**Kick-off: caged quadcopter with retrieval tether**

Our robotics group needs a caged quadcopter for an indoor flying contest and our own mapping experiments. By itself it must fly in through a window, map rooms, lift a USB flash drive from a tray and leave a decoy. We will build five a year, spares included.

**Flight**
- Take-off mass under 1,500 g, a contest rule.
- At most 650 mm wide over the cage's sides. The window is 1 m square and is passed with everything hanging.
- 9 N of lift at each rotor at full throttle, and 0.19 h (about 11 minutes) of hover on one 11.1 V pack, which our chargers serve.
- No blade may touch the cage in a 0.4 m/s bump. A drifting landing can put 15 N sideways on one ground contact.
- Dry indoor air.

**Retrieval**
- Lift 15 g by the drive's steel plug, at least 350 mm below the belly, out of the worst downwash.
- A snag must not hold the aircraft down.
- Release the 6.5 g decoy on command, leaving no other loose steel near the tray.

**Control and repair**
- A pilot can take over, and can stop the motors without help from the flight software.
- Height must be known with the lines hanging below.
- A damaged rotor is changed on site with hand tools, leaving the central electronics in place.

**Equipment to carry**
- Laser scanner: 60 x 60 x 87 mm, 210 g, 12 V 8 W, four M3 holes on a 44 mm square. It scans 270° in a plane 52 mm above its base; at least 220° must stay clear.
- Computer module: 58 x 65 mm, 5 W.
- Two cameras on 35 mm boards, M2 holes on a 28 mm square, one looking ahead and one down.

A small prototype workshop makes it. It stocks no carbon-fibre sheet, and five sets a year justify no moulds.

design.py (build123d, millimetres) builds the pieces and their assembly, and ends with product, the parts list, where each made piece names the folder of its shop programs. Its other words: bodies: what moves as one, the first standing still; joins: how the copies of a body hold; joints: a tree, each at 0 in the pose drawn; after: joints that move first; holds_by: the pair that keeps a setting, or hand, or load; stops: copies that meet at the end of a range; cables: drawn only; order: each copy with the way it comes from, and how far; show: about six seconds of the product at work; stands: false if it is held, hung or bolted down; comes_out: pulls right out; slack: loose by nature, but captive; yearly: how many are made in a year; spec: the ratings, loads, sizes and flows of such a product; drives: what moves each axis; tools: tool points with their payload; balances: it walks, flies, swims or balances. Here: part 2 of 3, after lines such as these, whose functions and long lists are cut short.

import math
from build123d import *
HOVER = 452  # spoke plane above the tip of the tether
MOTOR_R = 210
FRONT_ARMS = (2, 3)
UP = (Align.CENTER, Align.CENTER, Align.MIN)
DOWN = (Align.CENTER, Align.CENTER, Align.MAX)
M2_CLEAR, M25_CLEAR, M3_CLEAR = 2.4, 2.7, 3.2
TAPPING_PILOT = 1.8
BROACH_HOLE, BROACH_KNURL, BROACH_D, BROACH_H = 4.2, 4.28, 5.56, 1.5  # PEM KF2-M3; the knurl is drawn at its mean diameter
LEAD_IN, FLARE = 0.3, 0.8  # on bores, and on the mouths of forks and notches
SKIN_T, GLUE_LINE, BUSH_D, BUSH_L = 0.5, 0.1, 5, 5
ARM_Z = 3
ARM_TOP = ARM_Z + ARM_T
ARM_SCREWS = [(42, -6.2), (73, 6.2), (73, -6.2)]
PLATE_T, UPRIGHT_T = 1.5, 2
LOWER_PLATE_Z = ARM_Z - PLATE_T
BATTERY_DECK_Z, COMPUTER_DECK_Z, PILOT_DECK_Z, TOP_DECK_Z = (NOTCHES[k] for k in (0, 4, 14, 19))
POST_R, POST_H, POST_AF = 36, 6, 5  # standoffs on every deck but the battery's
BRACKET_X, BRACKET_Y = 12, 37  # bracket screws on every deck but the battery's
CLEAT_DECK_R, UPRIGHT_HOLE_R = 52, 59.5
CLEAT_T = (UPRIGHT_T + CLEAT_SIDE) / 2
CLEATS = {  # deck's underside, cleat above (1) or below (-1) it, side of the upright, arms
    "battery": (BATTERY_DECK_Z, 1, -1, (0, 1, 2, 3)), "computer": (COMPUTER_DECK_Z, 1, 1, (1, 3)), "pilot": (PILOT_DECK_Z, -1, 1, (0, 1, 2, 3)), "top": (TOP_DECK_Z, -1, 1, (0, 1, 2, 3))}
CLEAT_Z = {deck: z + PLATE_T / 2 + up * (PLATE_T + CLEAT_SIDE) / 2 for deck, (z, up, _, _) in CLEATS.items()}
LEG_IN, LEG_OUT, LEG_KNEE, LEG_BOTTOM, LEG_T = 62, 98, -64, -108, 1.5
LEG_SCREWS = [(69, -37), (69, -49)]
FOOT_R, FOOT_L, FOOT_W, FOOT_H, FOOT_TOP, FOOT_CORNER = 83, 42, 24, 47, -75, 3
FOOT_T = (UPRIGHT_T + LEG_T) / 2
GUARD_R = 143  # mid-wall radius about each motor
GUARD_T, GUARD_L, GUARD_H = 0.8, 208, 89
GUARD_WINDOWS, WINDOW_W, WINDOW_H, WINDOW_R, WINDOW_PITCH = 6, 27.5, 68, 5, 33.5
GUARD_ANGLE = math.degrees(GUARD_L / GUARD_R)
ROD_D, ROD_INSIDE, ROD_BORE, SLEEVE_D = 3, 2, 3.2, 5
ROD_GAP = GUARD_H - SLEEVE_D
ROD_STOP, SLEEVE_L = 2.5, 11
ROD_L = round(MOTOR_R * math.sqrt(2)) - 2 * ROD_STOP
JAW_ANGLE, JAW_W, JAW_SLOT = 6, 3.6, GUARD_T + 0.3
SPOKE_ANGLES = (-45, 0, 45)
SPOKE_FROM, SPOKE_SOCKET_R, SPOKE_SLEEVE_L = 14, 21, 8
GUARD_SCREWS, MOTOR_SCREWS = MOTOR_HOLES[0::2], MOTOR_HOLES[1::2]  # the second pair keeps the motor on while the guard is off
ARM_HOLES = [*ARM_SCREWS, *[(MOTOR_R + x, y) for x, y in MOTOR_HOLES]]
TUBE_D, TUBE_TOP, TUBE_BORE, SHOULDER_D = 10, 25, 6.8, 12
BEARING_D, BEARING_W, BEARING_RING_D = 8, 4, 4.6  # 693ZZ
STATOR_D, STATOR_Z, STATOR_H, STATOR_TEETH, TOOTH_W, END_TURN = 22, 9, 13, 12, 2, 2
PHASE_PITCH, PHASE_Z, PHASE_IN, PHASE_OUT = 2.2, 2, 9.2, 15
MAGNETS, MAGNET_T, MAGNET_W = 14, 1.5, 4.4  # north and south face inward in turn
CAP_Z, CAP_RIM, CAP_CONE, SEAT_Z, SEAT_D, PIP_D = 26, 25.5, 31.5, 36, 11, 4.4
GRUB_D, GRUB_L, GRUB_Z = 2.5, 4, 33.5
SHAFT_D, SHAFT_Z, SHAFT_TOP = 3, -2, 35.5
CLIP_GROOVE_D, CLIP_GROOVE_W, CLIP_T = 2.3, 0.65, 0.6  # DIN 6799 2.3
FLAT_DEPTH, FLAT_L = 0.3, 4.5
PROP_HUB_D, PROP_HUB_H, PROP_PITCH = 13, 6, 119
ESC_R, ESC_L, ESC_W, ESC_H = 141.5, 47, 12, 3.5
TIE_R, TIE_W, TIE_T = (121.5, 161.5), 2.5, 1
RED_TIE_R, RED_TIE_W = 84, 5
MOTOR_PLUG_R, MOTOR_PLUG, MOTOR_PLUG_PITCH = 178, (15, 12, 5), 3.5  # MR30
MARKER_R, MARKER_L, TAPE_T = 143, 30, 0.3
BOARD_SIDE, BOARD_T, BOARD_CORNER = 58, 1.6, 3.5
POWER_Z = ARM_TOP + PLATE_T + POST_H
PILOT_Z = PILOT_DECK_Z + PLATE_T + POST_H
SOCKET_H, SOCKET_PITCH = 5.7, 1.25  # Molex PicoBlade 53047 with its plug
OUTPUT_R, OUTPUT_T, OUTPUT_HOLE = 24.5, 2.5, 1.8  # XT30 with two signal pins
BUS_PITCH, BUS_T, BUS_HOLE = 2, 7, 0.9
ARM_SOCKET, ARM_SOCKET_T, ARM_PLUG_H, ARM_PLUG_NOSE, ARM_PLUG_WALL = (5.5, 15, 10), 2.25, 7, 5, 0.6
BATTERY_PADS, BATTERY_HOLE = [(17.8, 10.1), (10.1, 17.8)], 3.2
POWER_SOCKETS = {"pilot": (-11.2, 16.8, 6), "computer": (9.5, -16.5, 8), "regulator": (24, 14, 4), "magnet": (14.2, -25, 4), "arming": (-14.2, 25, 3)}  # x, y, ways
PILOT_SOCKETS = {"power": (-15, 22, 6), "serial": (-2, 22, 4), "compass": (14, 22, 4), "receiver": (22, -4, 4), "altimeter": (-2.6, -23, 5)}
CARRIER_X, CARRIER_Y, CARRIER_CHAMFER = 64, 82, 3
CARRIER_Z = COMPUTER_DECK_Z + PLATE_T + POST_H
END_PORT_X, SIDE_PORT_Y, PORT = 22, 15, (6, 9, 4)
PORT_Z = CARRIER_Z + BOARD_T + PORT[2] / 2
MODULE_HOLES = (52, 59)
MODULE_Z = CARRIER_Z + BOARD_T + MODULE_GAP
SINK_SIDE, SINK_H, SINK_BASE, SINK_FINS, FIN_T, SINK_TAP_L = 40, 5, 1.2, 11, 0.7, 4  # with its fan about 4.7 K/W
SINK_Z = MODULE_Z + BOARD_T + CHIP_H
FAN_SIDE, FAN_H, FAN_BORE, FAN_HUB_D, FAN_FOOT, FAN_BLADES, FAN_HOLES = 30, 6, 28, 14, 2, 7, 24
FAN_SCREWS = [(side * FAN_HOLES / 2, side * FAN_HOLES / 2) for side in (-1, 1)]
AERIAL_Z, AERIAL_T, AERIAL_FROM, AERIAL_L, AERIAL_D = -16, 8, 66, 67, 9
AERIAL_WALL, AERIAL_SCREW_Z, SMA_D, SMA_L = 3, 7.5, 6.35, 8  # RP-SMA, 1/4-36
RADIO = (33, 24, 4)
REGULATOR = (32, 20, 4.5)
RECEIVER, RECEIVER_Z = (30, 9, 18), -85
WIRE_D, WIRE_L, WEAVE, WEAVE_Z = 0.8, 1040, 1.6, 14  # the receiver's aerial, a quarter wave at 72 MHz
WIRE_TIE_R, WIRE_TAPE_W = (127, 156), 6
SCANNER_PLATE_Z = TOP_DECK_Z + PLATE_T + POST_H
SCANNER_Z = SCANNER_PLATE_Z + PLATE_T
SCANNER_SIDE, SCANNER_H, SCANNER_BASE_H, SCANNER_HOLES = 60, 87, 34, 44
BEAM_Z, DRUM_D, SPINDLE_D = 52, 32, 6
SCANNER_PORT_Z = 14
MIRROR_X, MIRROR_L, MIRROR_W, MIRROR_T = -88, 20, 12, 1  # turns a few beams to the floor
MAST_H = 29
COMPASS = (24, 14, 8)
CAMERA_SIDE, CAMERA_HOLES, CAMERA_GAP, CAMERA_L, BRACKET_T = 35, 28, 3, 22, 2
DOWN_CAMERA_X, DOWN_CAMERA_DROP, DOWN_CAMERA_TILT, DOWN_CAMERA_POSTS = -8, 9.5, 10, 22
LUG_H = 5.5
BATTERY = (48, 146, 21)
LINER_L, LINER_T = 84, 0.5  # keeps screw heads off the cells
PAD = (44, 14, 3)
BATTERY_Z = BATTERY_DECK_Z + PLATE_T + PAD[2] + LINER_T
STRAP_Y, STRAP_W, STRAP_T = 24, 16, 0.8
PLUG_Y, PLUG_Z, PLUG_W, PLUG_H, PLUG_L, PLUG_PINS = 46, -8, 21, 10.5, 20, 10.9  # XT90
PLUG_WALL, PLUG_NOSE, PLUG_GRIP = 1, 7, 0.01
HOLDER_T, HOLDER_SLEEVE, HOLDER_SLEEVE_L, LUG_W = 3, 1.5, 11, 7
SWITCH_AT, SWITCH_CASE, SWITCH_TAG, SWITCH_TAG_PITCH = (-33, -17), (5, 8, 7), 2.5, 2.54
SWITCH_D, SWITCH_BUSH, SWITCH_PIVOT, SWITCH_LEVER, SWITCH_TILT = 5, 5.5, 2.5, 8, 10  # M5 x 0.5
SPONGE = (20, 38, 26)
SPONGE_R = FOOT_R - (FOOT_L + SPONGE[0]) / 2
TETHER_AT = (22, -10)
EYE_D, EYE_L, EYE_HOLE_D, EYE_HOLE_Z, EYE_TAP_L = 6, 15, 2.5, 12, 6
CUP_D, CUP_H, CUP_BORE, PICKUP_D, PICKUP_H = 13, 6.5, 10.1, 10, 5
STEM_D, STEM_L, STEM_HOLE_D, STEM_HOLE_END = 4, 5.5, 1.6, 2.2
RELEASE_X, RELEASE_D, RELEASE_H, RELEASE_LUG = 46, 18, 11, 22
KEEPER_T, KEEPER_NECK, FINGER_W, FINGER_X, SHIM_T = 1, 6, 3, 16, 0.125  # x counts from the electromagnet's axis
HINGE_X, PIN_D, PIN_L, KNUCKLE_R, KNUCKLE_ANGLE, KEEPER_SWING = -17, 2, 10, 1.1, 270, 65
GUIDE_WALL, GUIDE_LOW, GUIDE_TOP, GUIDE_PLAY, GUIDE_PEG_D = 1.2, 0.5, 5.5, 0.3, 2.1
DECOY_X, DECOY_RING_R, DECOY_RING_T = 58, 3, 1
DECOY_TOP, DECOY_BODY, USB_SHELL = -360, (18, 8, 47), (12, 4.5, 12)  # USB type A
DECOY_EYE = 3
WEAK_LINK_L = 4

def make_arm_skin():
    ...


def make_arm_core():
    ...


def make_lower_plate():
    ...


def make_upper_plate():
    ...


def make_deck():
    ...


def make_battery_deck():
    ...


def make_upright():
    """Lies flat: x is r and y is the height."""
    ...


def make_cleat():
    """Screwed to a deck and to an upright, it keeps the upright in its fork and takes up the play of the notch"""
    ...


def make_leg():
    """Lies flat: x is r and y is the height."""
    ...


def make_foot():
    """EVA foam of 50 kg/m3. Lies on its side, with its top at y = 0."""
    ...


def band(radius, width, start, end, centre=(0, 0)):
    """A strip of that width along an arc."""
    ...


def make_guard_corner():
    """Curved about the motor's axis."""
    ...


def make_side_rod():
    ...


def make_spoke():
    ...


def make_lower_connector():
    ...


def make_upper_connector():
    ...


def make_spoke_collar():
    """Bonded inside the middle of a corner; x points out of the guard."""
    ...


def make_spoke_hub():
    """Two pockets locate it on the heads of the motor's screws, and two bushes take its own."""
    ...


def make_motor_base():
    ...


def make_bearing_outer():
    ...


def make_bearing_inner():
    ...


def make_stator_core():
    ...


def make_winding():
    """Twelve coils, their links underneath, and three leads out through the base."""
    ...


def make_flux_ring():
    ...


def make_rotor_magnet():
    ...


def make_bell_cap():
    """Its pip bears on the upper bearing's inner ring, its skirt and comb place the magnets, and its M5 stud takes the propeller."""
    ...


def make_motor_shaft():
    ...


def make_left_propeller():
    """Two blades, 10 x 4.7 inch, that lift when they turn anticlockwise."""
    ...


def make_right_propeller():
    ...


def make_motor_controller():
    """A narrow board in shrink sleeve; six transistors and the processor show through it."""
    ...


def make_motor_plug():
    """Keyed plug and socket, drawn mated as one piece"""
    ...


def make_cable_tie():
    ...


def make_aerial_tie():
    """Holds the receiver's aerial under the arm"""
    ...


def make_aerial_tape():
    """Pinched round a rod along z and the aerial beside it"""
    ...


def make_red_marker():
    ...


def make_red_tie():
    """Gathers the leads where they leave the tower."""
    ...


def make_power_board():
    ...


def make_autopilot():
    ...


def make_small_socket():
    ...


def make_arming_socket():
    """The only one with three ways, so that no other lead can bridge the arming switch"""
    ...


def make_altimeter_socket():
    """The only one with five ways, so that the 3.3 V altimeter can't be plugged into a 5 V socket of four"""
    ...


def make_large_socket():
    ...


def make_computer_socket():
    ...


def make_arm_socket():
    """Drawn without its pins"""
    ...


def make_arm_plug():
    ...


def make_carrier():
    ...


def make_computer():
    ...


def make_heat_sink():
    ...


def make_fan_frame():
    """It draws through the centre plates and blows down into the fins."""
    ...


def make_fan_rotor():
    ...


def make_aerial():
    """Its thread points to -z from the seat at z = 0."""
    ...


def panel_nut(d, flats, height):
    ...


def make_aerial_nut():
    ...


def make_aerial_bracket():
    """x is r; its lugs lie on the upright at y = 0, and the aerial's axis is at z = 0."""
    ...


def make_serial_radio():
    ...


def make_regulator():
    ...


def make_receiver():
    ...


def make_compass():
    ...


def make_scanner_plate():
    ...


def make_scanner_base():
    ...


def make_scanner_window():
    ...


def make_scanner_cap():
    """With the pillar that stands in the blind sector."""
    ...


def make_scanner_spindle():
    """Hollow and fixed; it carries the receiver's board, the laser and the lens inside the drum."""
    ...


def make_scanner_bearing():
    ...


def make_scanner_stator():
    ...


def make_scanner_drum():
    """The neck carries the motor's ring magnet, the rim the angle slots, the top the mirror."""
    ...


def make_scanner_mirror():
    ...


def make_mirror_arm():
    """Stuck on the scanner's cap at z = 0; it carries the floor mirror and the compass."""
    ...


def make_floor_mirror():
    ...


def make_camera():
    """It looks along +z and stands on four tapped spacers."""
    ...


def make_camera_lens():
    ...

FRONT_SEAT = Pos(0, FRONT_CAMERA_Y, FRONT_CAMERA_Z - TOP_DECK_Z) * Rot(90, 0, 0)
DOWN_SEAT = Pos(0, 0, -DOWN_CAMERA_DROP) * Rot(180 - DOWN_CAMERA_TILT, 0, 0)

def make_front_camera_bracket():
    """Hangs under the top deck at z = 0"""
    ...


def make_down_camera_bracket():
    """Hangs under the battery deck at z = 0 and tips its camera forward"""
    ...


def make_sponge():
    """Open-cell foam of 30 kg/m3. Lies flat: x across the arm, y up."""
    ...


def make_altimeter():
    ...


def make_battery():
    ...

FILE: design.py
def make_battery_pad():
    """EVA foam of 50 kg/m3."""
    with BuildPart() as pad:
        with BuildSketch():
            RectangleRounded(PAD[0], PAD[1], 2)
        extrude(amount=PAD[2])
    return pad.part


def make_battery_liner():
    with BuildPart() as liner:
        with BuildSketch():
            RectangleRounded(BATTERY[0] - 1, LINER_L, 4)
        extrude(amount=LINER_T)
    return liner.part


def make_battery_strap():
    """From the deck's underside, up through its slots and over the pack."""
    height = PLATE_T + PAD[2] + BATTERY[2] + LINER_T
    with BuildPart() as strap:
        with BuildSketch(Plane.XZ), Locations((0, height / 2)):
            RectangleRounded(BATTERY[0] + 2 * STRAP_T, height + 2 * STRAP_T, 0.5 + STRAP_T)
            RectangleRounded(BATTERY[0], height, 0.5, mode=Mode.SUBTRACT)
        extrude(amount=STRAP_W / 2, both=True)
    return strap.part


def plug_outline(grow=0):
    """XT90: two cut corners key it."""
    with BuildSketch(Plane.ZX) as outline:
        Rectangle(PLUG_H + 2 * grow, PLUG_W + 2 * grow)
        chamfer(outline.vertices().group_by(Axis.Y)[-1], 2.5 + grow / 2)
    return outline.sketch


def make_battery_socket():
    with BuildPart() as piece:
        extrude(plug_outline(), amount=PLUG_L)
        extrude(Pos(0, PLUG_L, 0) * plug_outline(-PLUG_WALL), amount=-PLUG_NOSE, mode=Mode.SUBTRACT)
    return piece.part


def make_battery_plug():
    with BuildPart() as piece:
        extrude(plug_outline(), amount=PLUG_L / 2)
        extrude(plug_outline(PLUG_GRIP - PLUG_WALL), amount=-PLUG_NOSE)
    return piece.part


def make_socket_holder():
    """A wall between the lower centre plate and the computer deck, at its true heights. The socket bears on it, inside the sleeve"""
    top, bottom, half, sleeve = LOWER_PLATE_Z, COMPUTER_DECK_Z + PLATE_T, BRACKET_X + LUG_W / 2, PLUG_H / 2 + HOLDER_SLEEVE
    side = [(LUG_W / 2, bottom), (PLUG_W / 2 + HOLDER_SLEEVE + 1, PLUG_Z - sleeve), (half, top - LUG_H), (half, top)]
    seat = Pos(0, PLUG_Y, PLUG_Z)
    with BuildPart() as holder:
        with BuildSketch(Plane.XZ.offset(-PLUG_Y)):
            Polygon(*side, *[(-x, z) for x, z in side[::-1]], align=None)
            with Locations((0, PLUG_Z)):
                SlotCenterToCenter(PLUG_PINS, 4.4, mode=Mode.SUBTRACT)  # for the leads
        extrude(amount=HOLDER_T)
        for x, y, z in ((-BRACKET_X, BRACKET_Y, top - LUG_H), (BRACKET_X, BRACKET_Y, top - LUG_H), (0, POST_R, bottom)):
            with Locations((x, PLUG_Y, z)):
                Box(LUG_W, PLUG_Y - y + LUG_W / 2, LUG_H, align=(Align.CENTER, Align.MAX, Align.MIN))
            with Locations((x, y, z)):
                Cylinder(TAPPING_PILOT / 2, LUG_H, align=UP, mode=Mode.SUBTRACT)
        extrude(seat * plug_outline(HOLDER_SLEEVE), amount=HOLDER_SLEEVE_L)
        extrude(seat * plug_outline(0.1), amount=HOLDER_SLEEVE_L, mode=Mode.SUBTRACT)
        chamfer(holder.faces().sort_by(Axis.Y)[-1].inner_wires().edges(), LEAD_IN)
    return holder.part


def make_arming_switch():
    """Its case seats at z = 0, and its bush points to +z."""
    with BuildPart() as switch:
        Box(*SWITCH_CASE, align=DOWN)
        Cylinder(SWITCH_D / 2, SWITCH_BUSH, align=UP)
        with Locations((0, 0, SWITCH_PIVOT)):
            Cylinder(1.55, SWITCH_BUSH, align=UP, mode=Mode.SUBTRACT)
            Sphere(1.55, mode=Mode.SUBTRACT)
        with Locations((0, 0, -SWITCH_CASE[2])), GridLocations(0, SWITCH_TAG_PITCH, 1, 2):
            Box(1.2, 0.5, SWITCH_TAG, align=DOWN)
    return switch.part


def make_arming_lever():
    with BuildPart() as lever:
        Sphere(1.5)
        Cone(0.8, 1, SWITCH_LEVER, align=UP)
        fillet(lever.edges().group_by(Axis.Z)[-1], 0.7)
    return lever.part


def make_switch_nut():
    return panel_nut(SWITCH_D, 7, 1.5)


# Pickup

def make_tether_eye():
    """Hangs from z = 0 on an M3 screw"""
    with BuildPart() as eye:
        Cylinder(EYE_D / 2, EYE_L, align=DOWN)
        Hole(3 / 2, EYE_TAP_L)
        with Locations(Plane.YZ), Locations((0, -EYE_HOLE_Z)):
            Hole(EYE_HOLE_D / 2)
    return eye.part


def make_magnet_cup():
    """A steel pot that turns the magnet's field downward, with a stem to tie the tether to."""
    with BuildPart() as cup:
        Cylinder(CUP_D / 2, CUP_H, align=UP)
        chamfer(cup.edges().group_by(Axis.Z)[0], LEAD_IN)
        Cylinder(STEM_D / 2, CUP_H + STEM_L, align=UP)
        with Locations(Plane.YX):
            CounterSinkHole(CUP_BORE / 2, CUP_BORE / 2 + LEAD_IN, PICKUP_H, 90)
        with Locations(Plane.YZ), Locations((0, CUP_H + STEM_L - STEM_HOLE_END)):
            Hole(STEM_HOLE_D / 2)
    return cup.part


def keeper_outline(tail):
    """A disc over both poles, the finger for the decoy's ring, and a neck that runs back to x = tail."""
    with BuildSketch() as outline:
        Circle(RELEASE_D / 2)
        Rectangle(-tail, KEEPER_NECK, align=(Align.MAX, Align.CENTER))
        Rectangle(FINGER_X, FINGER_W, align=(Align.MIN, Align.CENTER))
        fillet(outline.vertices().filter_by(lambda v: v.X > HINGE_X + 1 and abs(v.Y) > 1), 1)
    return outline.sketch


def make_keeper():
    """The electromagnet's armature, a flap with its top at z = 0. It stays on board, so that no loose steel falls near the pickup."""
    with BuildPart() as keeper:
        extrude(keeper_outline(HINGE_X), amount=KEEPER_T, dir=(0, 0, -1))
        with BuildSketch(Plane.XZ):
            add(band(KNUCKLE_R + KEEPER_T / 2, KEEPER_T, 270 - KNUCKLE_ANGLE, 270, (HINGE_X, KNUCKLE_R)))
        extrude(amount=KEEPER_NECK / 2, both=True)
    return keeper.part


def make_pole_shim():
    """Its gap leaves about 4 N of hold at the ring with the current on and 0.03 N with it off; flap and decoy pull there with 0.08 N."""
    with BuildPart() as shim:
        Cylinder(RELEASE_D / 2 - GUIDE_PLAY, SHIM_T, align=UP)
    return shim.part


def make_keeper_guide():
    """Bonded round the electromagnet, with the shim's underside at z = 0. Its cheeks carry the flap's pin and stop, and its nose shuts the ring in."""
    bore, pin = (RELEASE_D + GUIDE_PLAY) / 2, Pos(HINGE_X, 0, KNUCKLE_R)
    with BuildPart() as guide:
        with BuildSketch(Plane.XZ):
            Polygon((HINGE_X - 4, -4.5), (HINGE_X + 1.5, -4.5), (1.5 - bore, GUIDE_TOP - 3), (1.5 - bore, GUIDE_TOP), (HINGE_X - 4, GUIDE_TOP), align=None)
        extrude(amount=PIN_L / 2, both=True)
        with Locations((0, 0, GUIDE_TOP - GUIDE_WALL)):
            Box(4 * RELEASE_D, KEEPER_NECK + 2 * GUIDE_PLAY, RELEASE_D, align=DOWN, mode=Mode.SUBTRACT)
        with Locations(pin * Rot(0, KEEPER_SWING, 0) * Pos(3.2, 0, -KNUCKLE_R - KEEPER_T)):
            Box(2.4, PIN_L, GUIDE_WALL, align=DOWN)  # stop
        with Locations((0, 0, GUIDE_LOW)):
            Cylinder(bore + GUIDE_WALL, GUIDE_TOP - GUIDE_LOW, align=UP)
        with BuildSketch(Plane.XZ):
            Polygon((bore, GUIDE_TOP), (bore, 2), (FINGER_X - 2, 2), (FINGER_X - 2, GUIDE_PLAY), (FINGER_X, GUIDE_PLAY), (FINGER_X, 3.5), align=None)  # nose
        extrude(amount=FINGER_W / 2, both=True)
        with Locations((HINGE_X, 0, GUIDE_TOP)):
            Cylinder(2, RELEASE_H + SHIM_T - GUIDE_TOP, align=UP)  # bears on the deck
            Cylinder(GUIDE_PEG_D / 2, RELEASE_H + PLATE_T - GUIDE_TOP, align=UP)
        with Locations((0, 0, GUIDE_TOP)):
            CounterSinkHole(bore, bore + LEAD_IN, RELEASE_D, 90)
        with Locations(pin * Rot(90, 0, 0)):
            Hole((PIN_D + GLUE_LINE) / 2)
    return guide.part


def make_decoy_ring():
    """Its axis is x."""
    with BuildPart() as ring:
        Torus(DECOY_RING_R, DECOY_RING_T / 2, rotation=(0, 90, 0))
    return ring.part


def make_electromagnet():
    with BuildPart() as pot:
        Cylinder(RELEASE_D / 2, RELEASE_H, align=DOWN)
        Hole(3 / 2, 6)  # M3
        with BuildSketch(Plane.XY.offset(-RELEASE_H)):
            Circle(6.2)
            Circle(3.5, mode=Mode.SUBTRACT)
        extrude(amount=0.4, mode=Mode.SUBTRACT)  # potted coil between the poles
    return pot.part


def make_decoy():
    with BuildPart() as drive:
        with BuildSketch(Plane.XZ) as outline:
            Rectangle(DECOY_BODY[0], DECOY_BODY[2], align=(Align.CENTER, Align.MAX))
            fillet(outline.vertices().group_by(Axis.Y)[-1], 8)
        extrude(amount=DECOY_BODY[1] / 2, both=True)
        fillet(drive.faces().filter_by(Axis.Y).edges(), 1.5)
        with Locations(Plane.XZ), Locations((0, -DECOY_EYE)):
            Hole(1.5)
    return drive.part


def make_decoy_plug():
    with BuildPart() as shell:
        Box(*USB_SHELL, align=DOWN)
        with Locations((0, 0.9, -USB_SHELL[2])):
            Box(USB_SHELL[0] - 0.6, 2, 9, align=UP, mode=Mode.SUBTRACT)
    return shell.part


# Standard parts

def button_screw(d, length, flange=0):
    """ISO 7380; with a flange, part 2"""
    head, height, key = {2.5: (4.7, 1.4, 1.5), 3: (5.7, 1.65, 2)}[d]
    with BuildPart() as screw:
        with BuildSketch(Plane.XZ):
            with BuildLine():
                Polyline((key * 0.6, height), (0, height), (0, -length), (d * 0.38, -length), (d / 2, d * 0.12 - length), (d / 2, 0), (head / 2, 0), (head / 2, 0.2))
                RadiusArc((key * 0.6, height), (head / 2, 0.2), head * 0.6)
            make_face()
        revolve(axis=Axis.Z)
        if flange:
            Cylinder(flange / 2, 0.7, align=UP)
        with BuildSketch(Plane.XY.offset(height)):
            RegularPolygon(key / 2, 6, major_radius=False)
        extrude(amount=-1, mode=Mode.SUBTRACT)
    return screw.part


def cap_screw(d, length):
    """ISO 4762"""
    with BuildPart() as screw:
        Cylinder(d / 2, length, align=DOWN)
        Cylinder(0.95 * d, d, align=UP)
        with BuildSketch(Plane.XY.offset(d)):
            RegularPolygon(0.375 * d, 6, major_radius=False)
        extrude(amount=-d / 2, mode=Mode.SUBTRACT)
    return screw.part


def make_tapping_screw():
    with BuildPart() as screw:
        with BuildSketch(Plane.XZ):
            Polygon((0, -6.5), (0.2, -6.5), (1.1, -4.7), (1.1, 0), (2.1, 0), (2.1, 1), (1.4, 1.8), (0, 1.8), align=None)
        revolve(axis=Axis.Z)
        with Locations((0, 0, 1.8)), PolarLocations(0, 2, 0, 180):
            Box(2.2, 0.5, 1, align=DOWN, mode=Mode.SUBTRACT)
    return screw.part


def make_grub_screw():
    with BuildPart() as screw:
        Cylinder(GRUB_D / 2, GRUB_L, align=DOWN)
        chamfer(screw.edges().group_by(Axis.Z)[0], 0.3)
        with BuildSketch():
            RegularPolygon(0.65, 6, major_radius=False)
        extrude(amount=-1.2, mode=Mode.SUBTRACT)
    return screw.part


def lock_nut(d):
    """ISO 10511"""
    flats, hexagon, height = {3: (5.5, 2.4, 4), 5: (8, 4.7, 6.2)}[d]
    with BuildPart() as nut:
        Cylinder(flats * 0.47, height, align=UP)
        fillet(nut.edges().group_by(Axis.Z)[-1], 0.5)
        with BuildSketch():
            RegularPolygon(flats / 2, 6, major_radius=False)
        extrude(amount=hexagon)
        Hole(d / 2)
    return nut.part


def make_prop_washer():
    with BuildPart() as washer:
        Cylinder(5, 1, align=UP)
        Hole(5.3 / 2)
    return washer.part


def make_press_nut():
    with BuildPart() as nut:
        Cylinder(BROACH_D / 2, BROACH_H, align=UP)
        Cylinder(BROACH_KNURL / 2, PLATE_T, align=DOWN)
        Hole(3 / 2)
    return nut.part


def make_circlip():
    with BuildPart() as clip:
        with BuildSketch():
            Circle(3)
            Circle(CLIP_GROOVE_D / 2, mode=Mode.SUBTRACT)
            Polygon((0, -0.95), (3, -1.2), (3, 1.2), (0, 0.95), align=None, mode=Mode.SUBTRACT)
        extrude(amount=CLIP_T)
    return clip.part


def make_standoff():
    with BuildPart() as standoff:
        with BuildSketch():
            RegularPolygon(POST_AF / 2, 6, major_radius=False)
            Circle(2.5 / 2, mode=Mode.SUBTRACT)
        extrude(amount=POST_H)
    return standoff.part


def make_bush():
    with BuildPart() as bush:
        Cylinder(BUSH_D / 2, BUSH_L, align=UP)
        chamfer(bush.edges().filter_by(GeomType.CIRCLE), 0.2)
        Hole(M3_CLEAR / 2)
    return bush.part


def make_hinge_pin():
    """ISO 2338"""
    with BuildPart() as pin:
        Cylinder(PIN_D / 2, PIN_L, align=UP)
        chamfer(pin.edges().filter_by(GeomType.CIRCLE), 0.2)
    return pin.part


def make_pickup_magnet():
    with BuildPart() as magnet:
        Cylinder(PICKUP_D / 2, PICKUP_H, align=UP)
        chamfer(magnet.edges().filter_by(GeomType.CIRCLE), 0.2)
    return magnet.part


# Places

def at(x=0, y=0, z=0):
    return Pos(x, y, HOVER + z)


def corners(x, y):
    return [Pos(i * x / 2, j * y / 2, 0) for i in (-1, 1) for j in (-1, 1)]


FLIP = Rot(180, 0, 0)
STAND = Rot(90, 0, 0)  # stands a flat piece in an arm's plane; its thickness runs to -t
ARMS = [at() * Rot(0, 0, 45 + 90 * k) for k in range(4)]
HUBS = [arm * Pos(MOTOR_R, 0, 0) for arm in ARMS]
MOTORS = [hub * Pos(0, 0, ARM_TOP) for hub in HUBS]
PROPS = [motor * Pos(0, 0, SEAT_Z) * Rot(0, 0, turn) for motor, turn in zip(MOTORS, (70, 20, 100, 160))]
CORNER_ENDS = [hub * Rot(0, 0, side * 45 - 90) * Pos(0, GUARD_R, 0) * Rot(0, 90 - 90 * side, 0) for hub in HUBS for side in (1, -1)]
SIDES = [at() * Rot(0, 0, 90 * k) * Pos(0, MOTOR_R / math.sqrt(2) + GUARD_R, 0) for k in range(4)]
POSTS = [Rot(0, 0, 90 * k) * Pos(POST_R, 0, 0) for k in range(4)]
POST_LEVELS = [  # deck, the thickness carried, and the places
    (COMPUTER_DECK_Z, BOARD_T, corners(2 * BRACKET_X, 2 * BRACKET_Y)), (ARM_TOP, BOARD_T, POSTS), (PILOT_DECK_Z, BOARD_T, POSTS), (TOP_DECK_Z, PLATE_T, POSTS)]
AERIALS = [ARMS[0] * Pos(0, 0, AERIAL_Z), ARMS[2] * Pos(0, 0, AERIAL_Z) * FLIP]
POWER, PILOT = ARMS[0] * Pos(0, 0, POWER_Z), ARMS[0] * Pos(0, 0, PILOT_Z)
SOCKETS = [(board, name, board * Pos(x, y, BOARD_T), ways) for board, sockets in ((POWER, POWER_SOCKETS), (PILOT, PILOT_SOCKETS)) for name, (x, y, ways) in sockets.items()]
SCANNER = at(z=SCANNER_Z)
CAMERAS = [at(z=TOP_DECK_Z) * FRONT_SEAT, at(DOWN_CAMERA_X, 0, BATTERY_DECK_Z) * DOWN_SEAT]
RECEIVER_T = FOOT_T - (FOOT_W + RECEIVER[1]) / 2
KEEPER_Z = BATTERY_DECK_Z - RELEASE_H - SHIM_T
RELEASE = at(RELEASE_X, 0, KEEPER_Z)
DECOY_RING = at(DECOY_X, 0, KEEPER_Z - math.sqrt((DECOY_RING_R - DECOY_RING_T / 2) ** 2 - (FINGER_W / 2) ** 2))
ARM_SOCKETS = [arm * Pos(OUTPUT_R, ARM_SOCKET_T, POWER_Z + BOARD_T) for arm in ARMS]
FAN = at(z=SINK_Z + SINK_H)
SWITCH = at(*SWITCH_AT, BATTERY_DECK_Z + PLATE_T) * FLIP
WIRE_SPOKE = HUBS[0] * Rot(0, 0, SPOKE_ANGLES[2])
WIRE_TAPES = [("Spoke-3", WIRE_SPOKE, (32, 124)), ("Side rod-1", SIDES[0], (126, 0, -126)), ("Side rod-3", SIDES[1], (126, -25))]  # rod, its place, and distances along it
TAPPING_SCREWS = {
    **{f"{deck} cleats": [ARMS[k] * Pos(CLEAT_DECK_R, side * CLEAT_T, z + PLATE_T / 2) * Rot(90 + 90 * up, 0, 0) * Pos(0, 0, PLATE_T / 2) for k in arms] for deck, (z, up, side, arms) in CLEATS.items()},
    **{f"{deck} uprights": [ARMS[k] * Pos(UPRIGHT_HOLE_R, -side * UPRIGHT_T / 2, CLEAT_Z[deck]) * Rot(90 * side, 0, 0) for k in arms] for deck, (_, _, side, arms) in CLEATS.items()},
    "aerials": [place * Pos(UPRIGHT_HOLE_R, -UPRIGHT_T / 2, side * AERIAL_SCREW_Z) * STAND for place in AERIALS for side in (-1, 1)],
    "front camera": [at(side * BRACKET_X, -BRACKET_Y, TOP_DECK_Z + PLATE_T) for side in (-1, 1)],
    "down camera": [at(DOWN_CAMERA_X + side * DOWN_CAMERA_POSTS / 2, 0, BATTERY_DECK_Z + PLATE_T) for side in (-1, 1)],
    "holder top": [at(side * BRACKET_X, BRACKET_Y, ARM_Z) for side in (-1, 1)],
    "holder foot": [at(0, POST_R, COMPUTER_DECK_Z) * FLIP],
}

if __name__ == "__main__":
    skin, core, upright, deck, cleat, leg, foot = make_arm_skin(), make_arm_core(), make_upright(), make_deck(), make_cleat(), make_leg(), make_foot()
    corner, rod, spoke, spoke_hub, collar = make_guard_corner(), make_side_rod(), make_spoke(), make_spoke_hub(), make_spoke_collar()
    lower_connector, upper_connector = make_lower_connector(), make_upper_connector()
    base, outer, inner, stator, winding = make_motor_base(), make_bearing_outer(), make_bearing_inner(), make_stator_core(), make_winding()
    ring, magnet, cap, shaft, grub, clip = make_flux_ring(), make_rotor_magnet(), make_bell_cap(), make_motor_shaft(), make_grub_screw(), make_circlip()
    left_prop, right_prop, washer, prop_nut = make_left_propeller(), make_right_propeller(), make_prop_washer(), lock_nut(5)
    esc, motor_plug, tie, marker, small_socket, large_socket = make_motor_controller(), make_motor_plug(), make_cable_tie(), make_red_marker(), make_small_socket(), make_large_socket()
    aerial, aerial_nut, aerial_bracket, camera, lens = make_aerial(), make_aerial_nut(), make_aerial_bracket(), make_camera(), make_camera_lens()
    pad, strap, scanner_bearing, standoff, press_nut, leg_nut = make_battery_pad(), make_battery_strap(), make_scanner_bearing(), make_standoff(), make_press_nut(), lock_nut(3)
    bush, arm_socket, arm_plug, aerial_tie, aerial_tape = make_bush(), make_arm_socket(), make_arm_plug(), make_aerial_tie(), make_aerial_tape()
    motor_screw, arm_screw, leg_screw, short_screw = (button_screw(3, length) for length in (10, 12, 10, 6))
    guard_screw = button_screw(3, 14, flange=6.9)
    post_screw, small_screw, tapping_screw = button_screw(2.5, 4), cap_screw(2, 5), make_tapping_screw()
    assembly = Compound(children=[
        at(z=LOWER_PLATE_Z) * make_lower_plate(),  # Lower plate-1
        at(z=ARM_TOP) * make_upper_plate(),  # Upper plate-1
        *[at(z=z) * deck for z in (COMPUTER_DECK_Z, PILOT_DECK_Z, TOP_DECK_Z)],  # Deck
        at(z=BATTERY_DECK_Z) * make_battery_deck(),  # Battery deck-1
        *[arm * Pos(0, 0, z) * skin for arm in ARMS for z in (ARM_Z, ARM_TOP - SKIN_T)],  # Arm skin
        *[arm * Pos(0, 0, ARM_Z + SKIN_T + GLUE_LINE) * core for arm in ARMS],  # Arm core
        *[arm * Pos(r, t, ARM_Z + SKIN_T) * bush for arm in ARMS for r, t in ARM_HOLES],  # Bush
        *[hub * Pos(x, y, ARM_Z - BUSH_L) * bush for hub in HUBS for x, y in GUARD_SCREWS],  # Bush
        *[arm * Pos(0, UPRIGHT_T / 2, 0) * STAND * upright for arm in ARMS],  # Upright
        *[ARMS[k] * Pos(0, side * CLEAT_T, CLEAT_Z[level]) * cleat for level, (_, _, side, arms) in CLEATS.items() for k in arms],  # Cleat
        *[arm * Pos(0, UPRIGHT_T / 2 + LEG_T, 0) * STAND * leg for arm in ARMS],  # Leg
        *[arm * Pos(FOOT_R, FOOT_T, FOOT_TOP) * STAND * foot for arm in ARMS],  # Foot
        *[hub * Pos(0, 0, -SLEEVE_D / 2) * corner for hub in HUBS],  # Guard corner
        *[side * Pos(0, 0, z) * Rot(0, 90, 0) * rod for side in SIDES for z in (0, ROD_GAP)],  # Side rod
        *[hub * Rot(0, 0, a) * Pos(SPOKE_FROM, 0, 0) * Rot(0, 90, 0) * spoke for hub in HUBS for a in SPOKE_ANGLES],  # Spoke
        *[hub * spoke_hub for hub in HUBS],  # Spoke hub
        *[hub * Pos(GUARD_R - GUARD_T / 2, 0, 0) * collar for hub in HUBS],  # Spoke collar
        *[end * lower_connector for end in CORNER_ENDS],  # Lower connector
        *[Pos(0, 0, ROD_GAP) * end * upper_connector for end in CORNER_ENDS],  # Upper connector
        *[motor * base for motor in MOTORS],  # Motor base
        *[motor * Pos(0, 0, z) * outer for motor in MOTORS for z in (0, TUBE_TOP - BEARING_W)],  # Bearing outer ring
        *[motor * Pos(0, 0, z) * inner for motor in MOTORS for z in (0, TUBE_TOP - BEARING_W)],  # Bearing inner ring
        *[motor * stator for motor in MOTORS],  # Stator core
        *[motor * winding for motor in MOTORS],  # Stator winding
        *[motor * ring for motor in MOTORS],  # Flux ring
        *[motor * Rot(0, 0, 360 * k / MAGNETS) * Pos(0, 0, STATOR_Z) * magnet for motor in MOTORS for k in range(MAGNETS)],  # Rotor magnet
        *[motor * cap for motor in MOTORS],  # Bell cap
        *[motor * shaft for motor in MOTORS],  # Motor shaft
        *[motor * Pos(SHAFT_D / 2 - FLAT_DEPTH + GRUB_L, 0, GRUB_Z) * Rot(0, 90, 0) * grub for motor in MOTORS],  # Grub screw
        *[motor * Pos(0, 0, -CLIP_T) * clip for motor in MOTORS],  # Circlip
        *[place * left_prop for place in PROPS[0::2]],  # Anticlockwise propeller
        *[place * right_prop for place in PROPS[1::2]],  # Clockwise propeller
        *[place * Pos(0, 0, PROP_HUB_H) * washer for place in PROPS],  # Propeller washer
        *[place * Pos(0, 0, PROP_HUB_H + 1) * prop_nut for place in PROPS],  # Propeller nut
        *[arm * Pos(ESC_R, 0, ARM_TOP) * esc for arm in ARMS],  # Motor controller
        *[arm * Pos(MOTOR_PLUG_R, 0, ARM_TOP) * motor_plug for arm in ARMS],  # Motor plug
        *[arm * Pos(r, 0, ARM_Z) * tie for arm in ARMS for r in TIE_R],  # Cable tie
        *[ARMS[k] * Pos(MARKER_R, 0, ARM_Z) * marker for k in FRONT_ARMS],  # Red marker
        ARMS[FRONT_ARMS[0]] * Pos(RED_TIE_R, 0, ARM_Z) * make_red_tie(),  # Red tie-1
        *[ARMS[0] * Pos(r, 0, ARM_Z) * aerial_tie for r in WIRE_TIE_R],  # Aerial tie
        *[place * Pos(x, 0, 0) * Rot(0, 90, 0) * aerial_tape for _, place, distances in WIRE_TAPES for x in distances],  # Aerial tape
        POWER * make_power_board(),  # Power board-1
        PILOT * make_autopilot(),  # Autopilot-1
        *[place * small_socket for _, _, place, ways in SOCKETS if ways == 4],  # Small socket

        *[place * make_arming_socket() for _, _, place, ways in SOCKETS if ways == 3],  # Arming socket
        *[place * make_altimeter_socket() for _, _, place, ways in SOCKETS if ways == 5],  # Altimeter socket
        *[place * large_socket for _, _, place, ways in SOCKETS if ways == 6],  # Large socket
        *[place * make_computer_socket() for _, _, place, ways in SOCKETS if ways == 8],  # Computer socket
        *[place * arm_socket for place in ARM_SOCKETS],  # Arm socket
        *[place * Pos(0, 0, ARM_SOCKET[2]) * arm_plug for place in ARM_SOCKETS],  # Arm plug
        at(z=CARRIER_Z) * make_carrier(),  # Carrier board-1
        at(z=MODULE_Z) * make_computer(),  # Computer module-1
        at(z=SINK_Z) * make_heat_sink(),  # Heat sink-1
        FAN * make_fan_frame(),  # Fan frame-1
        FAN * make_fan_rotor(),  # Fan rotor-1
        *[place * Pos(0, UPRIGHT_T / 2, 0) * aerial_bracket for place in AERIALS],  # Aerial bracket
        *[place * Pos(AERIAL_FROM, AERIAL_T, 0) * Rot(0, 90, 0) * aerial for place in AERIALS],  # Aerial
        *[place * Pos(AERIAL_FROM - AERIAL_WALL, AERIAL_T, 0) * Rot(0, -90, 0) * aerial_nut for place in AERIALS],  # Aerial nut
        at(z=TOP_DECK_Z) * FLIP * make_serial_radio(),  # Serial radio-1
        at(z=TOP_DECK_Z + PLATE_T) * make_regulator(),  # Scanner regulator-1
        ARMS[0] * Pos(FOOT_R, RECEIVER_T, RECEIVER_Z) * make_receiver(),  # Receiver-1
        at(z=SCANNER_PLATE_Z) * make_scanner_plate(),  # Scanner plate-1
        SCANNER * make_scanner_base(),  # Scanner base-1
        SCANNER * make_scanner_window(),  # Scanner window-1
        SCANNER * make_scanner_cap(),  # Scanner cap-1
        SCANNER * make_scanner_spindle(),  # Scanner spindle-1
        *[SCANNER * Pos(0, 0, z) * scanner_bearing for z in (8, 17)],  # Scanner bearing
        SCANNER * make_scanner_stator(),  # Scanner stator-1
        SCANNER * make_scanner_drum(),  # Scanner drum-1
        SCANNER * Pos(0, 0, BEAM_Z) * Rot(-45, 0, 0) * make_scanner_mirror(),  # Scanner mirror-1
        SCANNER * Pos(0, 0, SCANNER_H) * make_mirror_arm(),  # Mirror arm-1
        SCANNER * Pos(MIRROR_X, 0, BEAM_Z) * Rot(0, -45, 0) * make_floor_mirror(),  # Floor mirror-1
        SCANNER * Pos(0, 0, SCANNER_H + MAST_H + COMPASS[2] / 2) * make_compass(),  # Compass-1
        at(z=TOP_DECK_Z) * make_front_camera_bracket(),  # Front camera bracket-1
        at(DOWN_CAMERA_X, 0, BATTERY_DECK_Z) * make_down_camera_bracket(),  # Down camera bracket-1
        *[place * camera for place in CAMERAS],  # Camera
        *[place * lens for place in CAMERAS],  # Camera lens
        ARMS[3] * Pos(SPONGE_R - SPONGE[0] / 2, FOOT_T, FOOT_TOP) * Plane.YZ.location * make_sponge(),  # Sponge-1
        ARMS[3] * Pos(SPONGE_R, FOOT_T, FOOT_TOP - SPONGE[2]) * make_altimeter(),  # Altimeter-1
        at(z=BATTERY_Z) * make_battery(),  # Battery-1
        at(z=BATTERY_Z - LINER_T) * make_battery_liner(),  # Battery liner-1
        *[at(0, side * STRAP_Y, BATTERY_DECK_Z + PLATE_T) * pad for side in (-1, 1)],  # Battery pad
        *[at(0, side * STRAP_Y, BATTERY_DECK_Z) * strap for side in (-1, 1)],  # Battery strap
        at() * make_socket_holder(),  # Socket holder-1
        at(0, PLUG_Y, PLUG_Z) * make_battery_socket(),  # Battery socket-1
        at(0, PLUG_Y + PLUG_L, PLUG_Z) * make_battery_plug(),  # Battery plug-1
        SWITCH * make_arming_switch(),  # Arming switch-1
        SWITCH * Pos(0, 0, SWITCH_PIVOT) * Rot(SWITCH_TILT, 0, 0) * make_arming_lever(),  # Arming lever-1
        SWITCH * Pos(0, 0, PLATE_T) * make_switch_nut(),  # Switch nut-1
        at(*TETHER_AT, BATTERY_DECK_Z) * make_tether_eye(),  # Tether eye-1
        at(*TETHER_AT, -HOVER) * make_magnet_cup(),  # Magnet cup-1
        at(*TETHER_AT, -HOVER) * make_pickup_magnet(),  # Pickup magnet-1
        at(RELEASE_X, 0, BATTERY_DECK_Z) * make_electromagnet(),  # Electromagnet-1
        RELEASE * make_pole_shim(),  # Pole shim-1
        RELEASE * make_keeper_guide(),  # Keeper guide-1
        RELEASE * make_keeper(),  # Keeper-1
        RELEASE * Pos(HINGE_X, PIN_L / 2, KNUCKLE_R) * STAND * make_hinge_pin(),  # Hinge pin-1
        DECOY_RING * make_decoy_ring(),  # Decoy ring-1
        at(DECOY_X, 0, DECOY_TOP) * make_decoy(),  # Decoy drive-1
        at(DECOY_X, 0, DECOY_TOP - DECOY_BODY[2]) * make_decoy_plug(),  # Decoy plug-1
        *[hub * Pos(x, y, ARM_Z) * FLIP * motor_screw for hub in HUBS for x, y in MOTOR_SCREWS],  # Motor screw
        *[hub * Pos(x, y, ARM_Z - BUSH_L) * FLIP * guard_screw for hub in HUBS for x, y in GUARD_SCREWS],  # Guard screw
        *[arm * Pos(r, t, ARM_TOP + PLATE_T) * arm_screw for arm in ARMS for r, t in ARM_SCREWS],  # Arm screw
        *[arm * Pos(r, t, LOWER_PLATE_Z) * FLIP * press_nut for arm in ARMS for r, t in ARM_SCREWS],  # Press nut
        *[arm * Pos(r, UPRIGHT_T / 2 + LEG_T, z) * Rot(-90, 0, 0) * leg_screw for arm in ARMS for r, z in LEG_SCREWS],  # Leg screw
        *[arm * Pos(r, -UPRIGHT_T / 2, z) * STAND * leg_nut for arm in ARMS for r, z in LEG_SCREWS],  # Leg nut
        *[at(z=z + PLATE_T) * post * standoff for z, _, posts in POST_LEVELS for post in posts],  # Standoff
        *[at(z=z) * post * FLIP * post_screw for z, _, posts in POST_LEVELS for post in posts],  # Standoff screw
        *[at(z=z + PLATE_T + POST_H + t) * post * post_screw for z, t, posts in POST_LEVELS for post in posts],  # Standoff screw
        *[at(z=SCANNER_PLATE_Z) * place * FLIP * short_screw for place in corners(SCANNER_HOLES, SCANNER_HOLES)],  # Short screw
        *[at(x, y, BATTERY_DECK_Z + PLATE_T) * short_screw for x, y in (TETHER_AT, (RELEASE_X, 0))],  # Short screw
        *[seat * place * Pos(0, 0, -BRACKET_T) * FLIP * small_screw for seat in CAMERAS for place in corners(CAMERA_HOLES, CAMERA_HOLES)],  # Small screw
        *[at(z=MODULE_Z + BOARD_T) * place * small_screw for place in corners(*MODULE_HOLES)],  # Small screw
        *[FAN * Pos(x, y, FAN_FOOT) * small_screw for x, y in FAN_SCREWS],  # Small screw
        *[place * tapping_screw for places in TAPPING_SCREWS.values() for place in places],  # Tapping screw
    ])


# Wiring and lines

def spot(place, x=0, y=0, z=0):
    return (place * Pos(x, y, z)).position


def lead(d, finish, *bends):
    """A cable from corner to corner, each corner rounded to a little over three diameters."""
    points = [Vector(p) if isinstance(p, Vector) else spot(at(), *p) for p in bends]
    ways = [(b - a).normalized() for a, b in zip(points, points[1:])]
    through = [(points[0], ways[0])]
    for point, before, after in zip(points[1:], ways, ways[1:]):
        cut = 3.3 * d * math.tan(math.radians(before.get_angle(after)) / 2)
        through += [(point - before * cut, before), (point + after * cut, after)]
    through.append((points[-1], ways[-1]))
    return {"d": d, "finish": finish, "through": [["frame", list(p), list(way)] for p, way in through]}


def twin(d, finishes, apart, *bends):
    """Two cores side by side."""
    points = [p if isinstance(p, Vector) else spot(at(), *p) for p in bends]
    return [lead(d, finish, *[p + Vector(apart) * side / 2 for p in points]) for side, finish in zip((1, -1), finishes)]


def plugged(board, name, height):
    """The top of a plug, and the corner above it."""
    top = next(spot(place, z=SOCKET_H) for b, n, place, _ in SOCKETS if b is board and n == name)
    return [top, Vector(top.X, top.Y, HOVER + height)]


def ribbon(board, name, height, finishes, across, *bends):
    """A 28 AWG core from every pin of a plug; beyond the corner above it they lie side by side."""
    place, ways = next((place, ways) for b, n, place, ways in SOCKETS if b is board and n == name)
    steps = [k - (ways - 1) / 2 for k in range(ways)]
    pins = [spot(place, step * SOCKET_PITCH, 0, SOCKET_H) for step in steps]
    return [lead(RIBBON_D, finish, pin, Vector(pin.X, pin.Y, HOVER + height), *[spot(at(), *p) + Vector(across) * step * RIBBON_PITCH for p in bends])
            for step, pin, finish in zip(steps, pins, finishes)]


def line(d, finish, upper, lower):
    return {"d": d, "finish": finish, "through": [[body, list(point), [0, 0, -1]] for body, point in (upper, lower)]}


def receiver_aerial():
    """Under an arm, a spoke and two rods, and woven through the corner between them: outside the rotors' discs or well below them."""
    under_arm, under_rod, turn = ARM_Z - TIE_T - WIRE_D / 2, -(ROD_D + WIRE_D) / 2, ROD_L / 2 - SLEEVE_L - 2
    posts = [spot(HUBS[1] * Rot(0, 0, math.degrees(k * WINDOW_PITCH / GUARD_R)), GUARD_R + (WEAVE if k % 2 else -WEAVE), 0, WEAVE_Z) for k in range(-GUARD_WINDOWS // 2, GUARD_WINDOWS // 2 + 1)]
    points = [
        *[spot(ARMS[0], FOOT_R + RECEIVER[0] / 2 + out, RECEIVER_T, RECEIVER_Z) for out in (0, 7)], spot(ARMS[0], TIE_R[0] - 5, 0, under_arm), spot(HUBS[0], -17, 0, under_arm), spot(HUBS[0], -9, 14, under_rod),
        *[spot(WIRE_SPOKE, r, 0, under_rod) for r in (SPOKE_SOCKET_R + 5, GUARD_R - SPOKE_SLEEVE_L - 5)],
        *[spot(SIDES[0], x, y, under_rod) for x, y in ((turn, 0), (-turn, 0), (-turn - 4, 3.5))], *posts, *[spot(SIDES[1], x, y, under_rod) for x, y in ((turn + 4, 3.5), (turn, 0))]]
    tail = WIRE_L - sum((b - a).length for a, b in zip(points, points[1:]))
    return lead(WIRE_D, BLACK, *points, spot(SIDES[1], turn - tail, 0, under_rod))


BLACK, RED, GREY = "black rubber", "#d02030 rubber", "#3a3a3c rubber"
SIDE_RUN, OVER_POWER, OVER_PILOT = 50, 34, 71  # cables climb outside the decks and cross above the plugs
RIBBON_D, RIBBON_PITCH, OVER_LEADS = 0.8, 0.9, OVER_POWER + 3
WIRE_Z, ARM_PLUG_TOP = ARM_TOP + 2.6, POWER_Z + BOARD_T + ARM_SOCKET[2] + ARM_PLUG_H
PHASE_RUNS = [[(r, MOTOR_PLUG_PITCH) for r in (ESC_R + ESC_L / 2, MOTOR_PLUG_R - MOTOR_PLUG[0] / 2)], [(MOTOR_PLUG_R + MOTOR_PLUG[0] / 2, MOTOR_PLUG_PITCH), (MOTOR_R - PHASE_OUT, PHASE_PITCH)]]
TETHER_TOP = spot(at(*TETHER_AT, BATTERY_DECK_Z - EYE_HOLE_Z))
CUP_EYE = spot(at(*TETHER_AT, CUP_H + STEM_L - STEM_HOLE_END - HOVER))
THREAD_TOP = spot(DECOY_RING, z=-DECOY_RING_R)
REGULATOR_Z = TOP_DECK_Z + PLATE_T + 1.5

# Rails: 11.1 V from the pack, 18 A in hover and 61 A in a burst, through the XT90 plug (the main disconnect, under the arms at the rear) to the power board.
#   Each motor controller (14.5 A) has its MOSFET, 20 A fuse and plug. The MOSFETs conduct only while the arming switch is closed
#   and the stop processor on the power board reads "run" on a receiver channel of its own; the autopilot has no part in this.
#   Four fuses part the other loads: 1 A for the flight converter (5 V 0.3 A), 2 A for the computer's (5 V 2 A),
#   1.5 A for the scanner regulator (12 V 1 A) and 0.5 A for the electromagnet (0.2 A).
#   A flight pack has no cut-off of its own: the autopilot measures its voltage and sounds an alarm.
# Motors: three phases from the controller on the arm, commanded by the autopilot over a two-wire bus through the power board.
# Autopilot (flight 5 V): receiver, altimeter (3.3 V, on a five-way plug), compass, serial line to the computer. The pilot's channel takes over there.
#   The pickup hangs in the altimeter's cone, so the autopilot samples the envelope of all echoes and takes the first beyond 0.4 m; lower down the floor mirror gives the height.
# Computer (its own 5 V): fan, scanner and cameras on USB, serial radio, both stub aerials, and the gate of the electromagnet's MOSFET.
# A PicoBlade contact carries 1 A: the computer's lead has three 5 V cores, four grounds and the gate's core, and the regulator's has two cores a pole.
# Any other lead of more than two cores is drawn as one cable
CABLES = [
    *[lead(3.5, finish, (side * 8, BATTERY[1] / 2, BATTERY_Z + 12), (side * 8, 92, BATTERY_Z + 12), (side * PLUG_PINS / 2, 92, PLUG_Z), (side * PLUG_PINS / 2, PLUG_Y + 1.5 * PLUG_L, PLUG_Z))
      for side, finish in ((1, RED), (-1, BLACK))],
    *[lead(3.5, finish, Vector(pad.X, PLUG_Y, HOVER + PLUG_Z), Vector(pad.X, pad.Y, HOVER + PLUG_Z), pad)
      for pad, finish in zip([spot(POWER, x, y) for x, y in BATTERY_PADS], (RED, BLACK))],
    *[lead(2, finish, *[spot(arm, r, side * t, z) for r, t, z in ((OUTPUT_R, OUTPUT_T, ARM_PLUG_TOP), (OUTPUT_R, OUTPUT_T, 42.5), (39, OUTPUT_T, 42.5), (56, 2.2, WIRE_Z), (ESC_R - ESC_L / 2, 2.2, WIRE_Z - 0.4))])
      for arm in ARMS for side, finish in ((-1, RED), (1, BLACK))],
    *[lead(1.2, GREY, *[spot(arm, r, t, z) for r, t, z in (
        (OUTPUT_R, BUS_T, ARM_PLUG_TOP), (OUTPUT_R, BUS_T, 40), (36, BUS_T, 40), (56, 4.2, WIRE_Z + 1.5), (76, 4.2, WIRE_Z + 1.5), (81, 4.2, WIRE_Z), (ESC_R - ESC_L / 2, 4.2, WIRE_Z))]) for arm in ARMS],
    *[lead(2, BLACK, *[spot(arm, r, side * t, ARM_TOP + PHASE_Z) for r, t in run]) for run in PHASE_RUNS for arm in ARMS for side in (-1, 0, 1)],
    lead(2, BLACK, *plugged(POWER, "pilot", OVER_POWER), (-SIDE_RUN + 4, 2, OVER_POWER), (-SIDE_RUN + 4, 4, OVER_PILOT), *plugged(PILOT, "power", OVER_PILOT)[::-1]),
    *ribbon(POWER, "computer", OVER_LEADS, [*[RED] * 3, *[BLACK] * 4, GREY], (0, 1, 0), (SIDE_RUN - 2, -2, OVER_LEADS), (SIDE_RUN, SIDE_PORT_Y, PORT_Z), (CARRIER_X / 2, SIDE_PORT_Y, PORT_Z)),
    *ribbon(POWER, "regulator", OVER_POWER, (BLACK, BLACK, RED, RED), (1, 0, 0), (7, SIDE_RUN - 4, OVER_POWER), (7, SIDE_RUN - 4, REGULATOR_Z), (7, REGULATOR[1] / 2, REGULATOR_Z)),
    *twin(1, (RED, BLACK), (0, 1.2, 0), *plugged(POWER, "magnet", OVER_POWER), (SIDE_RUN + 2, -8, OVER_POWER), (RELEASE_X + 17, 0, BATTERY_DECK_Z - 3), (RELEASE_X + RELEASE_D / 2, 0, BATTERY_DECK_Z - 3)),
    *twin(1, (RED, RED), (0, SWITCH_TAG_PITCH, 0), *plugged(POWER, "arming", OVER_POWER), (-SIDE_RUN + 2, 8, OVER_POWER), (-SIDE_RUN + 2, 6, -6), (-78, -38, -26), (-74, -45, -44),
          (*SWITCH_AT, -39), spot(SWITCH, z=-SWITCH_CASE[2] - SWITCH_TAG)),
    *twin(1, (RED, BLACK), (1.2, 0, 0), (-11, REGULATOR[1] / 2, REGULATOR_Z), (-11, SIDE_RUN - 4, REGULATOR_Z), (-11, SIDE_RUN - 4, SCANNER_Z + SCANNER_PORT_Z), (-11, SCANNER_SIDE / 2, SCANNER_Z + SCANNER_PORT_Z)),
    lead(3, GREY, *[(-END_PORT_X, y, z) for y, z in (
        (SCANNER_SIDE / 2, SCANNER_Z + SCANNER_PORT_Z), (SIDE_RUN, SCANNER_Z + SCANNER_PORT_Z), (SIDE_RUN + 12, 55), (SIDE_RUN + 2, PORT_Z), (CARRIER_Y / 2, PORT_Z))]),
    lead(2.5, GREY, spot(CAMERAS[0], -8, -CAMERA_SIDE / 2, CAMERA_GAP + BOARD_T / 2), (-8, -SIDE_RUN - 1, 30), (-END_PORT_X, -SIDE_RUN, PORT_Z), (-END_PORT_X, -CARRIER_Y / 2, PORT_Z)),
    lead(2.5, GREY, spot(CAMERAS[1], -CAMERA_SIDE / 2, 0, CAMERA_GAP + BOARD_T / 2), spot(CAMERAS[1], -SIDE_RUN - DOWN_CAMERA_X, 0, CAMERA_GAP + BOARD_T / 2),
         (-SIDE_RUN, -SIDE_PORT_Y, PORT_Z), (-CARRIER_X / 2, -SIDE_PORT_Y, PORT_Z)),
    *twin(0.8, (RED, BLACK), (1, 0, 0), spot(FAN, 8, -FAN_SIDE / 2, 1), spot(FAN, 8, -SINK_SIDE / 2, 1), spot(FAN, END_PORT_X, -SIDE_RUN + 4, 1), (END_PORT_X, -SIDE_RUN + 4, PORT_Z), (END_PORT_X, -CARRIER_Y / 2, PORT_Z)),
    lead(1.5, BLACK, (RADIO[0] / 2, -6, TOP_DECK_Z - 1.5), (SIDE_RUN - 3, -SIDE_PORT_Y, TOP_DECK_Z - 1.5), (SIDE_RUN - 3, -SIDE_PORT_Y, PORT_Z), (CARRIER_X / 2, -SIDE_PORT_Y, PORT_Z)),
    lead(1.5, BLACK, *plugged(PILOT, "serial", OVER_PILOT), (-SIDE_RUN + 3, SIDE_PORT_Y, OVER_PILOT), (-SIDE_RUN + 3, SIDE_PORT_Y, PORT_Z), (-CARRIER_X / 2, SIDE_PORT_Y, PORT_Z)),
    lead(1.5, BLACK, *plugged(PILOT, "compass", OVER_PILOT), (-5, SIDE_RUN - 4, OVER_PILOT), (-5, SIDE_RUN - 4, SCANNER_Z + SCANNER_PORT_Z), (0, 31, SCANNER_Z + 50),
         (0, 29, SCANNER_Z + SCANNER_H + 5), (0, 16, SCANNER_Z + SCANNER_H + MAST_H + 4), (0, COMPASS[1] / 2, SCANNER_Z + SCANNER_H + MAST_H + 4)),
    lead(1.5, BLACK, *plugged(PILOT, "receiver", OVER_PILOT), (SIDE_RUN - 3, 23, OVER_PILOT), spot(ARMS[0], 50, RECEIVER_T, RECEIVER_Z), spot(ARMS[0], FOOT_R - RECEIVER[0] / 2, RECEIVER_T, RECEIVER_Z)),
    lead(1.5, BLACK, *plugged(PILOT, "altimeter", OVER_PILOT), (26, -SIDE_RUN + 3, OVER_PILOT), (26.5, -SIDE_RUN + 2, BATTERY_DECK_Z - 6), spot(ARMS[3], 33, -4, BATTERY_DECK_Z - 6),
         spot(ARMS[3], 33, -4, FOOT_TOP - SPONGE[2] - 1.2), spot(ARMS[3], SPONGE_R - SPONGE[0] / 2 + 0.5, -4, FOOT_TOP - SPONGE[2] - 1.2)),
    *[lead(1.1, GREY, spot(place, AERIAL_FROM - SMA_L, AERIAL_T), spot(place, AERIAL_FROM - SMA_L - 3, AERIAL_T), (*end, CARRIER_Z + BOARD_T / 2))
      for place, end in zip(AERIALS, ((28, CARRIER_Y / 2), (-CARRIER_X / 2, -24)))],
    receiver_aerial(),
    # The tether, its weak link, which parts below 8 N if the magnet snags, and the decoy's thread; their knots are left out
    line(1.5, "#55524c rubber", ("frame", TETHER_TOP), ("pickup", CUP_EYE + Vector(0, 0, WEAK_LINK_L))),
    line(0.12, "#c8c8c0 plastic", ("pickup", CUP_EYE + Vector(0, 0, WEAK_LINK_L)), ("pickup", CUP_EYE)),
    line(0.3, "#c8c8c0 plastic", ("ring", THREAD_TOP), ("decoy", spot(at(DECOY_X, 0, DECOY_TOP - DECOY_EYE)))),
]


# Names, joins and the order of assembly

def named(name, *numbers):
    return [f"{name}-{n}" for n in numbers]


def share(name, k, each=1):
    """The copies of a piece that belong to arm, level or unit k."""
    return named(name, *range(k * each + 1, (k + 1) * each + 1))


def tapping(where, *picks):
    first = 1 + sum(len(TAPPING_SCREWS[w]) for w in list(TAPPING_SCREWS)[:list(TAPPING_SCREWS).index(where)])
    return named("Tapping screw", *[first + i for i in picks or range(len(TAPPING_SCREWS[where]))])


def way(place, x=0, y=0, z=0):
    return spot(place, x, y, z) - place.position


def put(copies, direction=None, travel=20):
    step = {"put": [copies] if isinstance(copies, str) else copies}
    return {**step, "from": [round(v, 6) for v in direction], "travel": travel} if direction else step


def group(name, *steps):
    return {"group": name, "steps": list(steps)}


ABOVE, BELOW = (0, 0, 1), (0, 0, -1)
SOCKET_PIECES = {3: "Arming socket", 4: "Small socket", 5: "Altimeter socket", 6: "Large socket", 8: "Computer socket"}
SOCKET_NAMES = [f"{SOCKET_PIECES[s[3]]}-{sum(o[3] == s[3] for o in SOCKETS[:i + 1])}" for i, s in enumerate(SOCKETS)]
SCANNER_FIXED = ["Scanner base-1", "Scanner window-1", "Scanner cap-1", "Scanner spindle-1", "Scanner stator-1", *named("Scanner bearing", 1, 2)]
SCANNER_TURNING = ["Scanner drum-1", "Scanner mirror-1"]
MOTOR_FIXED = [[*share("Bearing outer ring", k, 2), *[f"{name}-{k + 1}" for name in ("Motor base", "Stator core", "Stator winding")]] for k in range(4)]
MOTOR_TURNING = [[*share("Rotor magnet", k, MAGNETS), *share("Bearing inner ring", k, 2), *[f"{name}-{k + 1}" for name in ("Flux ring", "Bell cap", "Motor shaft", "Grub screw", "Circlip")]] for k in range(4)]
HUB_BUSHES = [named("Bush", *[4 * len(ARM_HOLES) + 2 * k + i for i in (1, 2)]) for k in range(4)]
TAPED_RODS = [rod for rod, _, distances in WIRE_TAPES for _ in distances]
PROP_NAMES = [f"{'Clockwise' if k % 2 else 'Anticlockwise'} propeller-{k // 2 + 1}" for k in range(4)]
ROD_ENDS = [(side, end) for side in range(4) for end in (2 * side + 1, (2 * side + 3) % 8 + 1)]  # side, and a connector on it


def arm_steps(k):
    n, out, jaw = k + 1, way(ARMS[k], 1), Rot(0, 0, (GUARD_ANGLE / 2 - 45 - JAW_ANGLE) / 2)
    left, middle, right = (put(name, way(HUBS[k] * Rot(0, 0, a), 1), 140) for name, a in zip(share("Spoke", k, 3), SPOKE_ANGLES))
    return [
        group(f"arm {n}", put(f"Arm skin-{2 * k + 1}"), put(f"Arm core-{n}", ABOVE), put(share("Bush", k, len(ARM_HOLES)), ABOVE), put(f"Arm skin-{2 * k + 2}", ABOVE),
              put(MOTOR_FIXED[k] + MOTOR_TURNING[k], ABOVE), put(share("Motor screw", k, 2), BELOW), put([f"Motor controller-{n}", f"Motor plug-{n}"], ABOVE),
              {"put": share("Cable tie", k, 2), "in_place": "tied"}, *[{"put": [f"Red marker-{i + 1}"], "in_place": "wound"} for i, arm in enumerate(FRONT_ARMS) if arm == k]),
        group(f"leg {n}", put(f"Leg-{n}"), put(f"Foot-{n}", BELOW, 45)),
        group(f"hub {n}", put(f"Spoke hub-{n}"), put(HUB_BUSHES[k], BELOW)),
        group(f"corner {n}", put(f"Guard corner-{n}"), *[put([f"Lower connector-{i + 1}", f"Upper connector-{i + 1}"], way(CORNER_ENDS[i] * jaw, -1)) for i in (2 * k, 2 * k + 1)],
              put(f"Spoke collar-{n}", -out), middle, put(f"@hub {n}", -out), left, right),
    ]


def fit_arm(k):
    return [put(f"@arm {k + 1}", way(ARMS[k], 1), 70), put(share("Arm screw", k, len(ARM_SCREWS)), ABOVE, 90)]
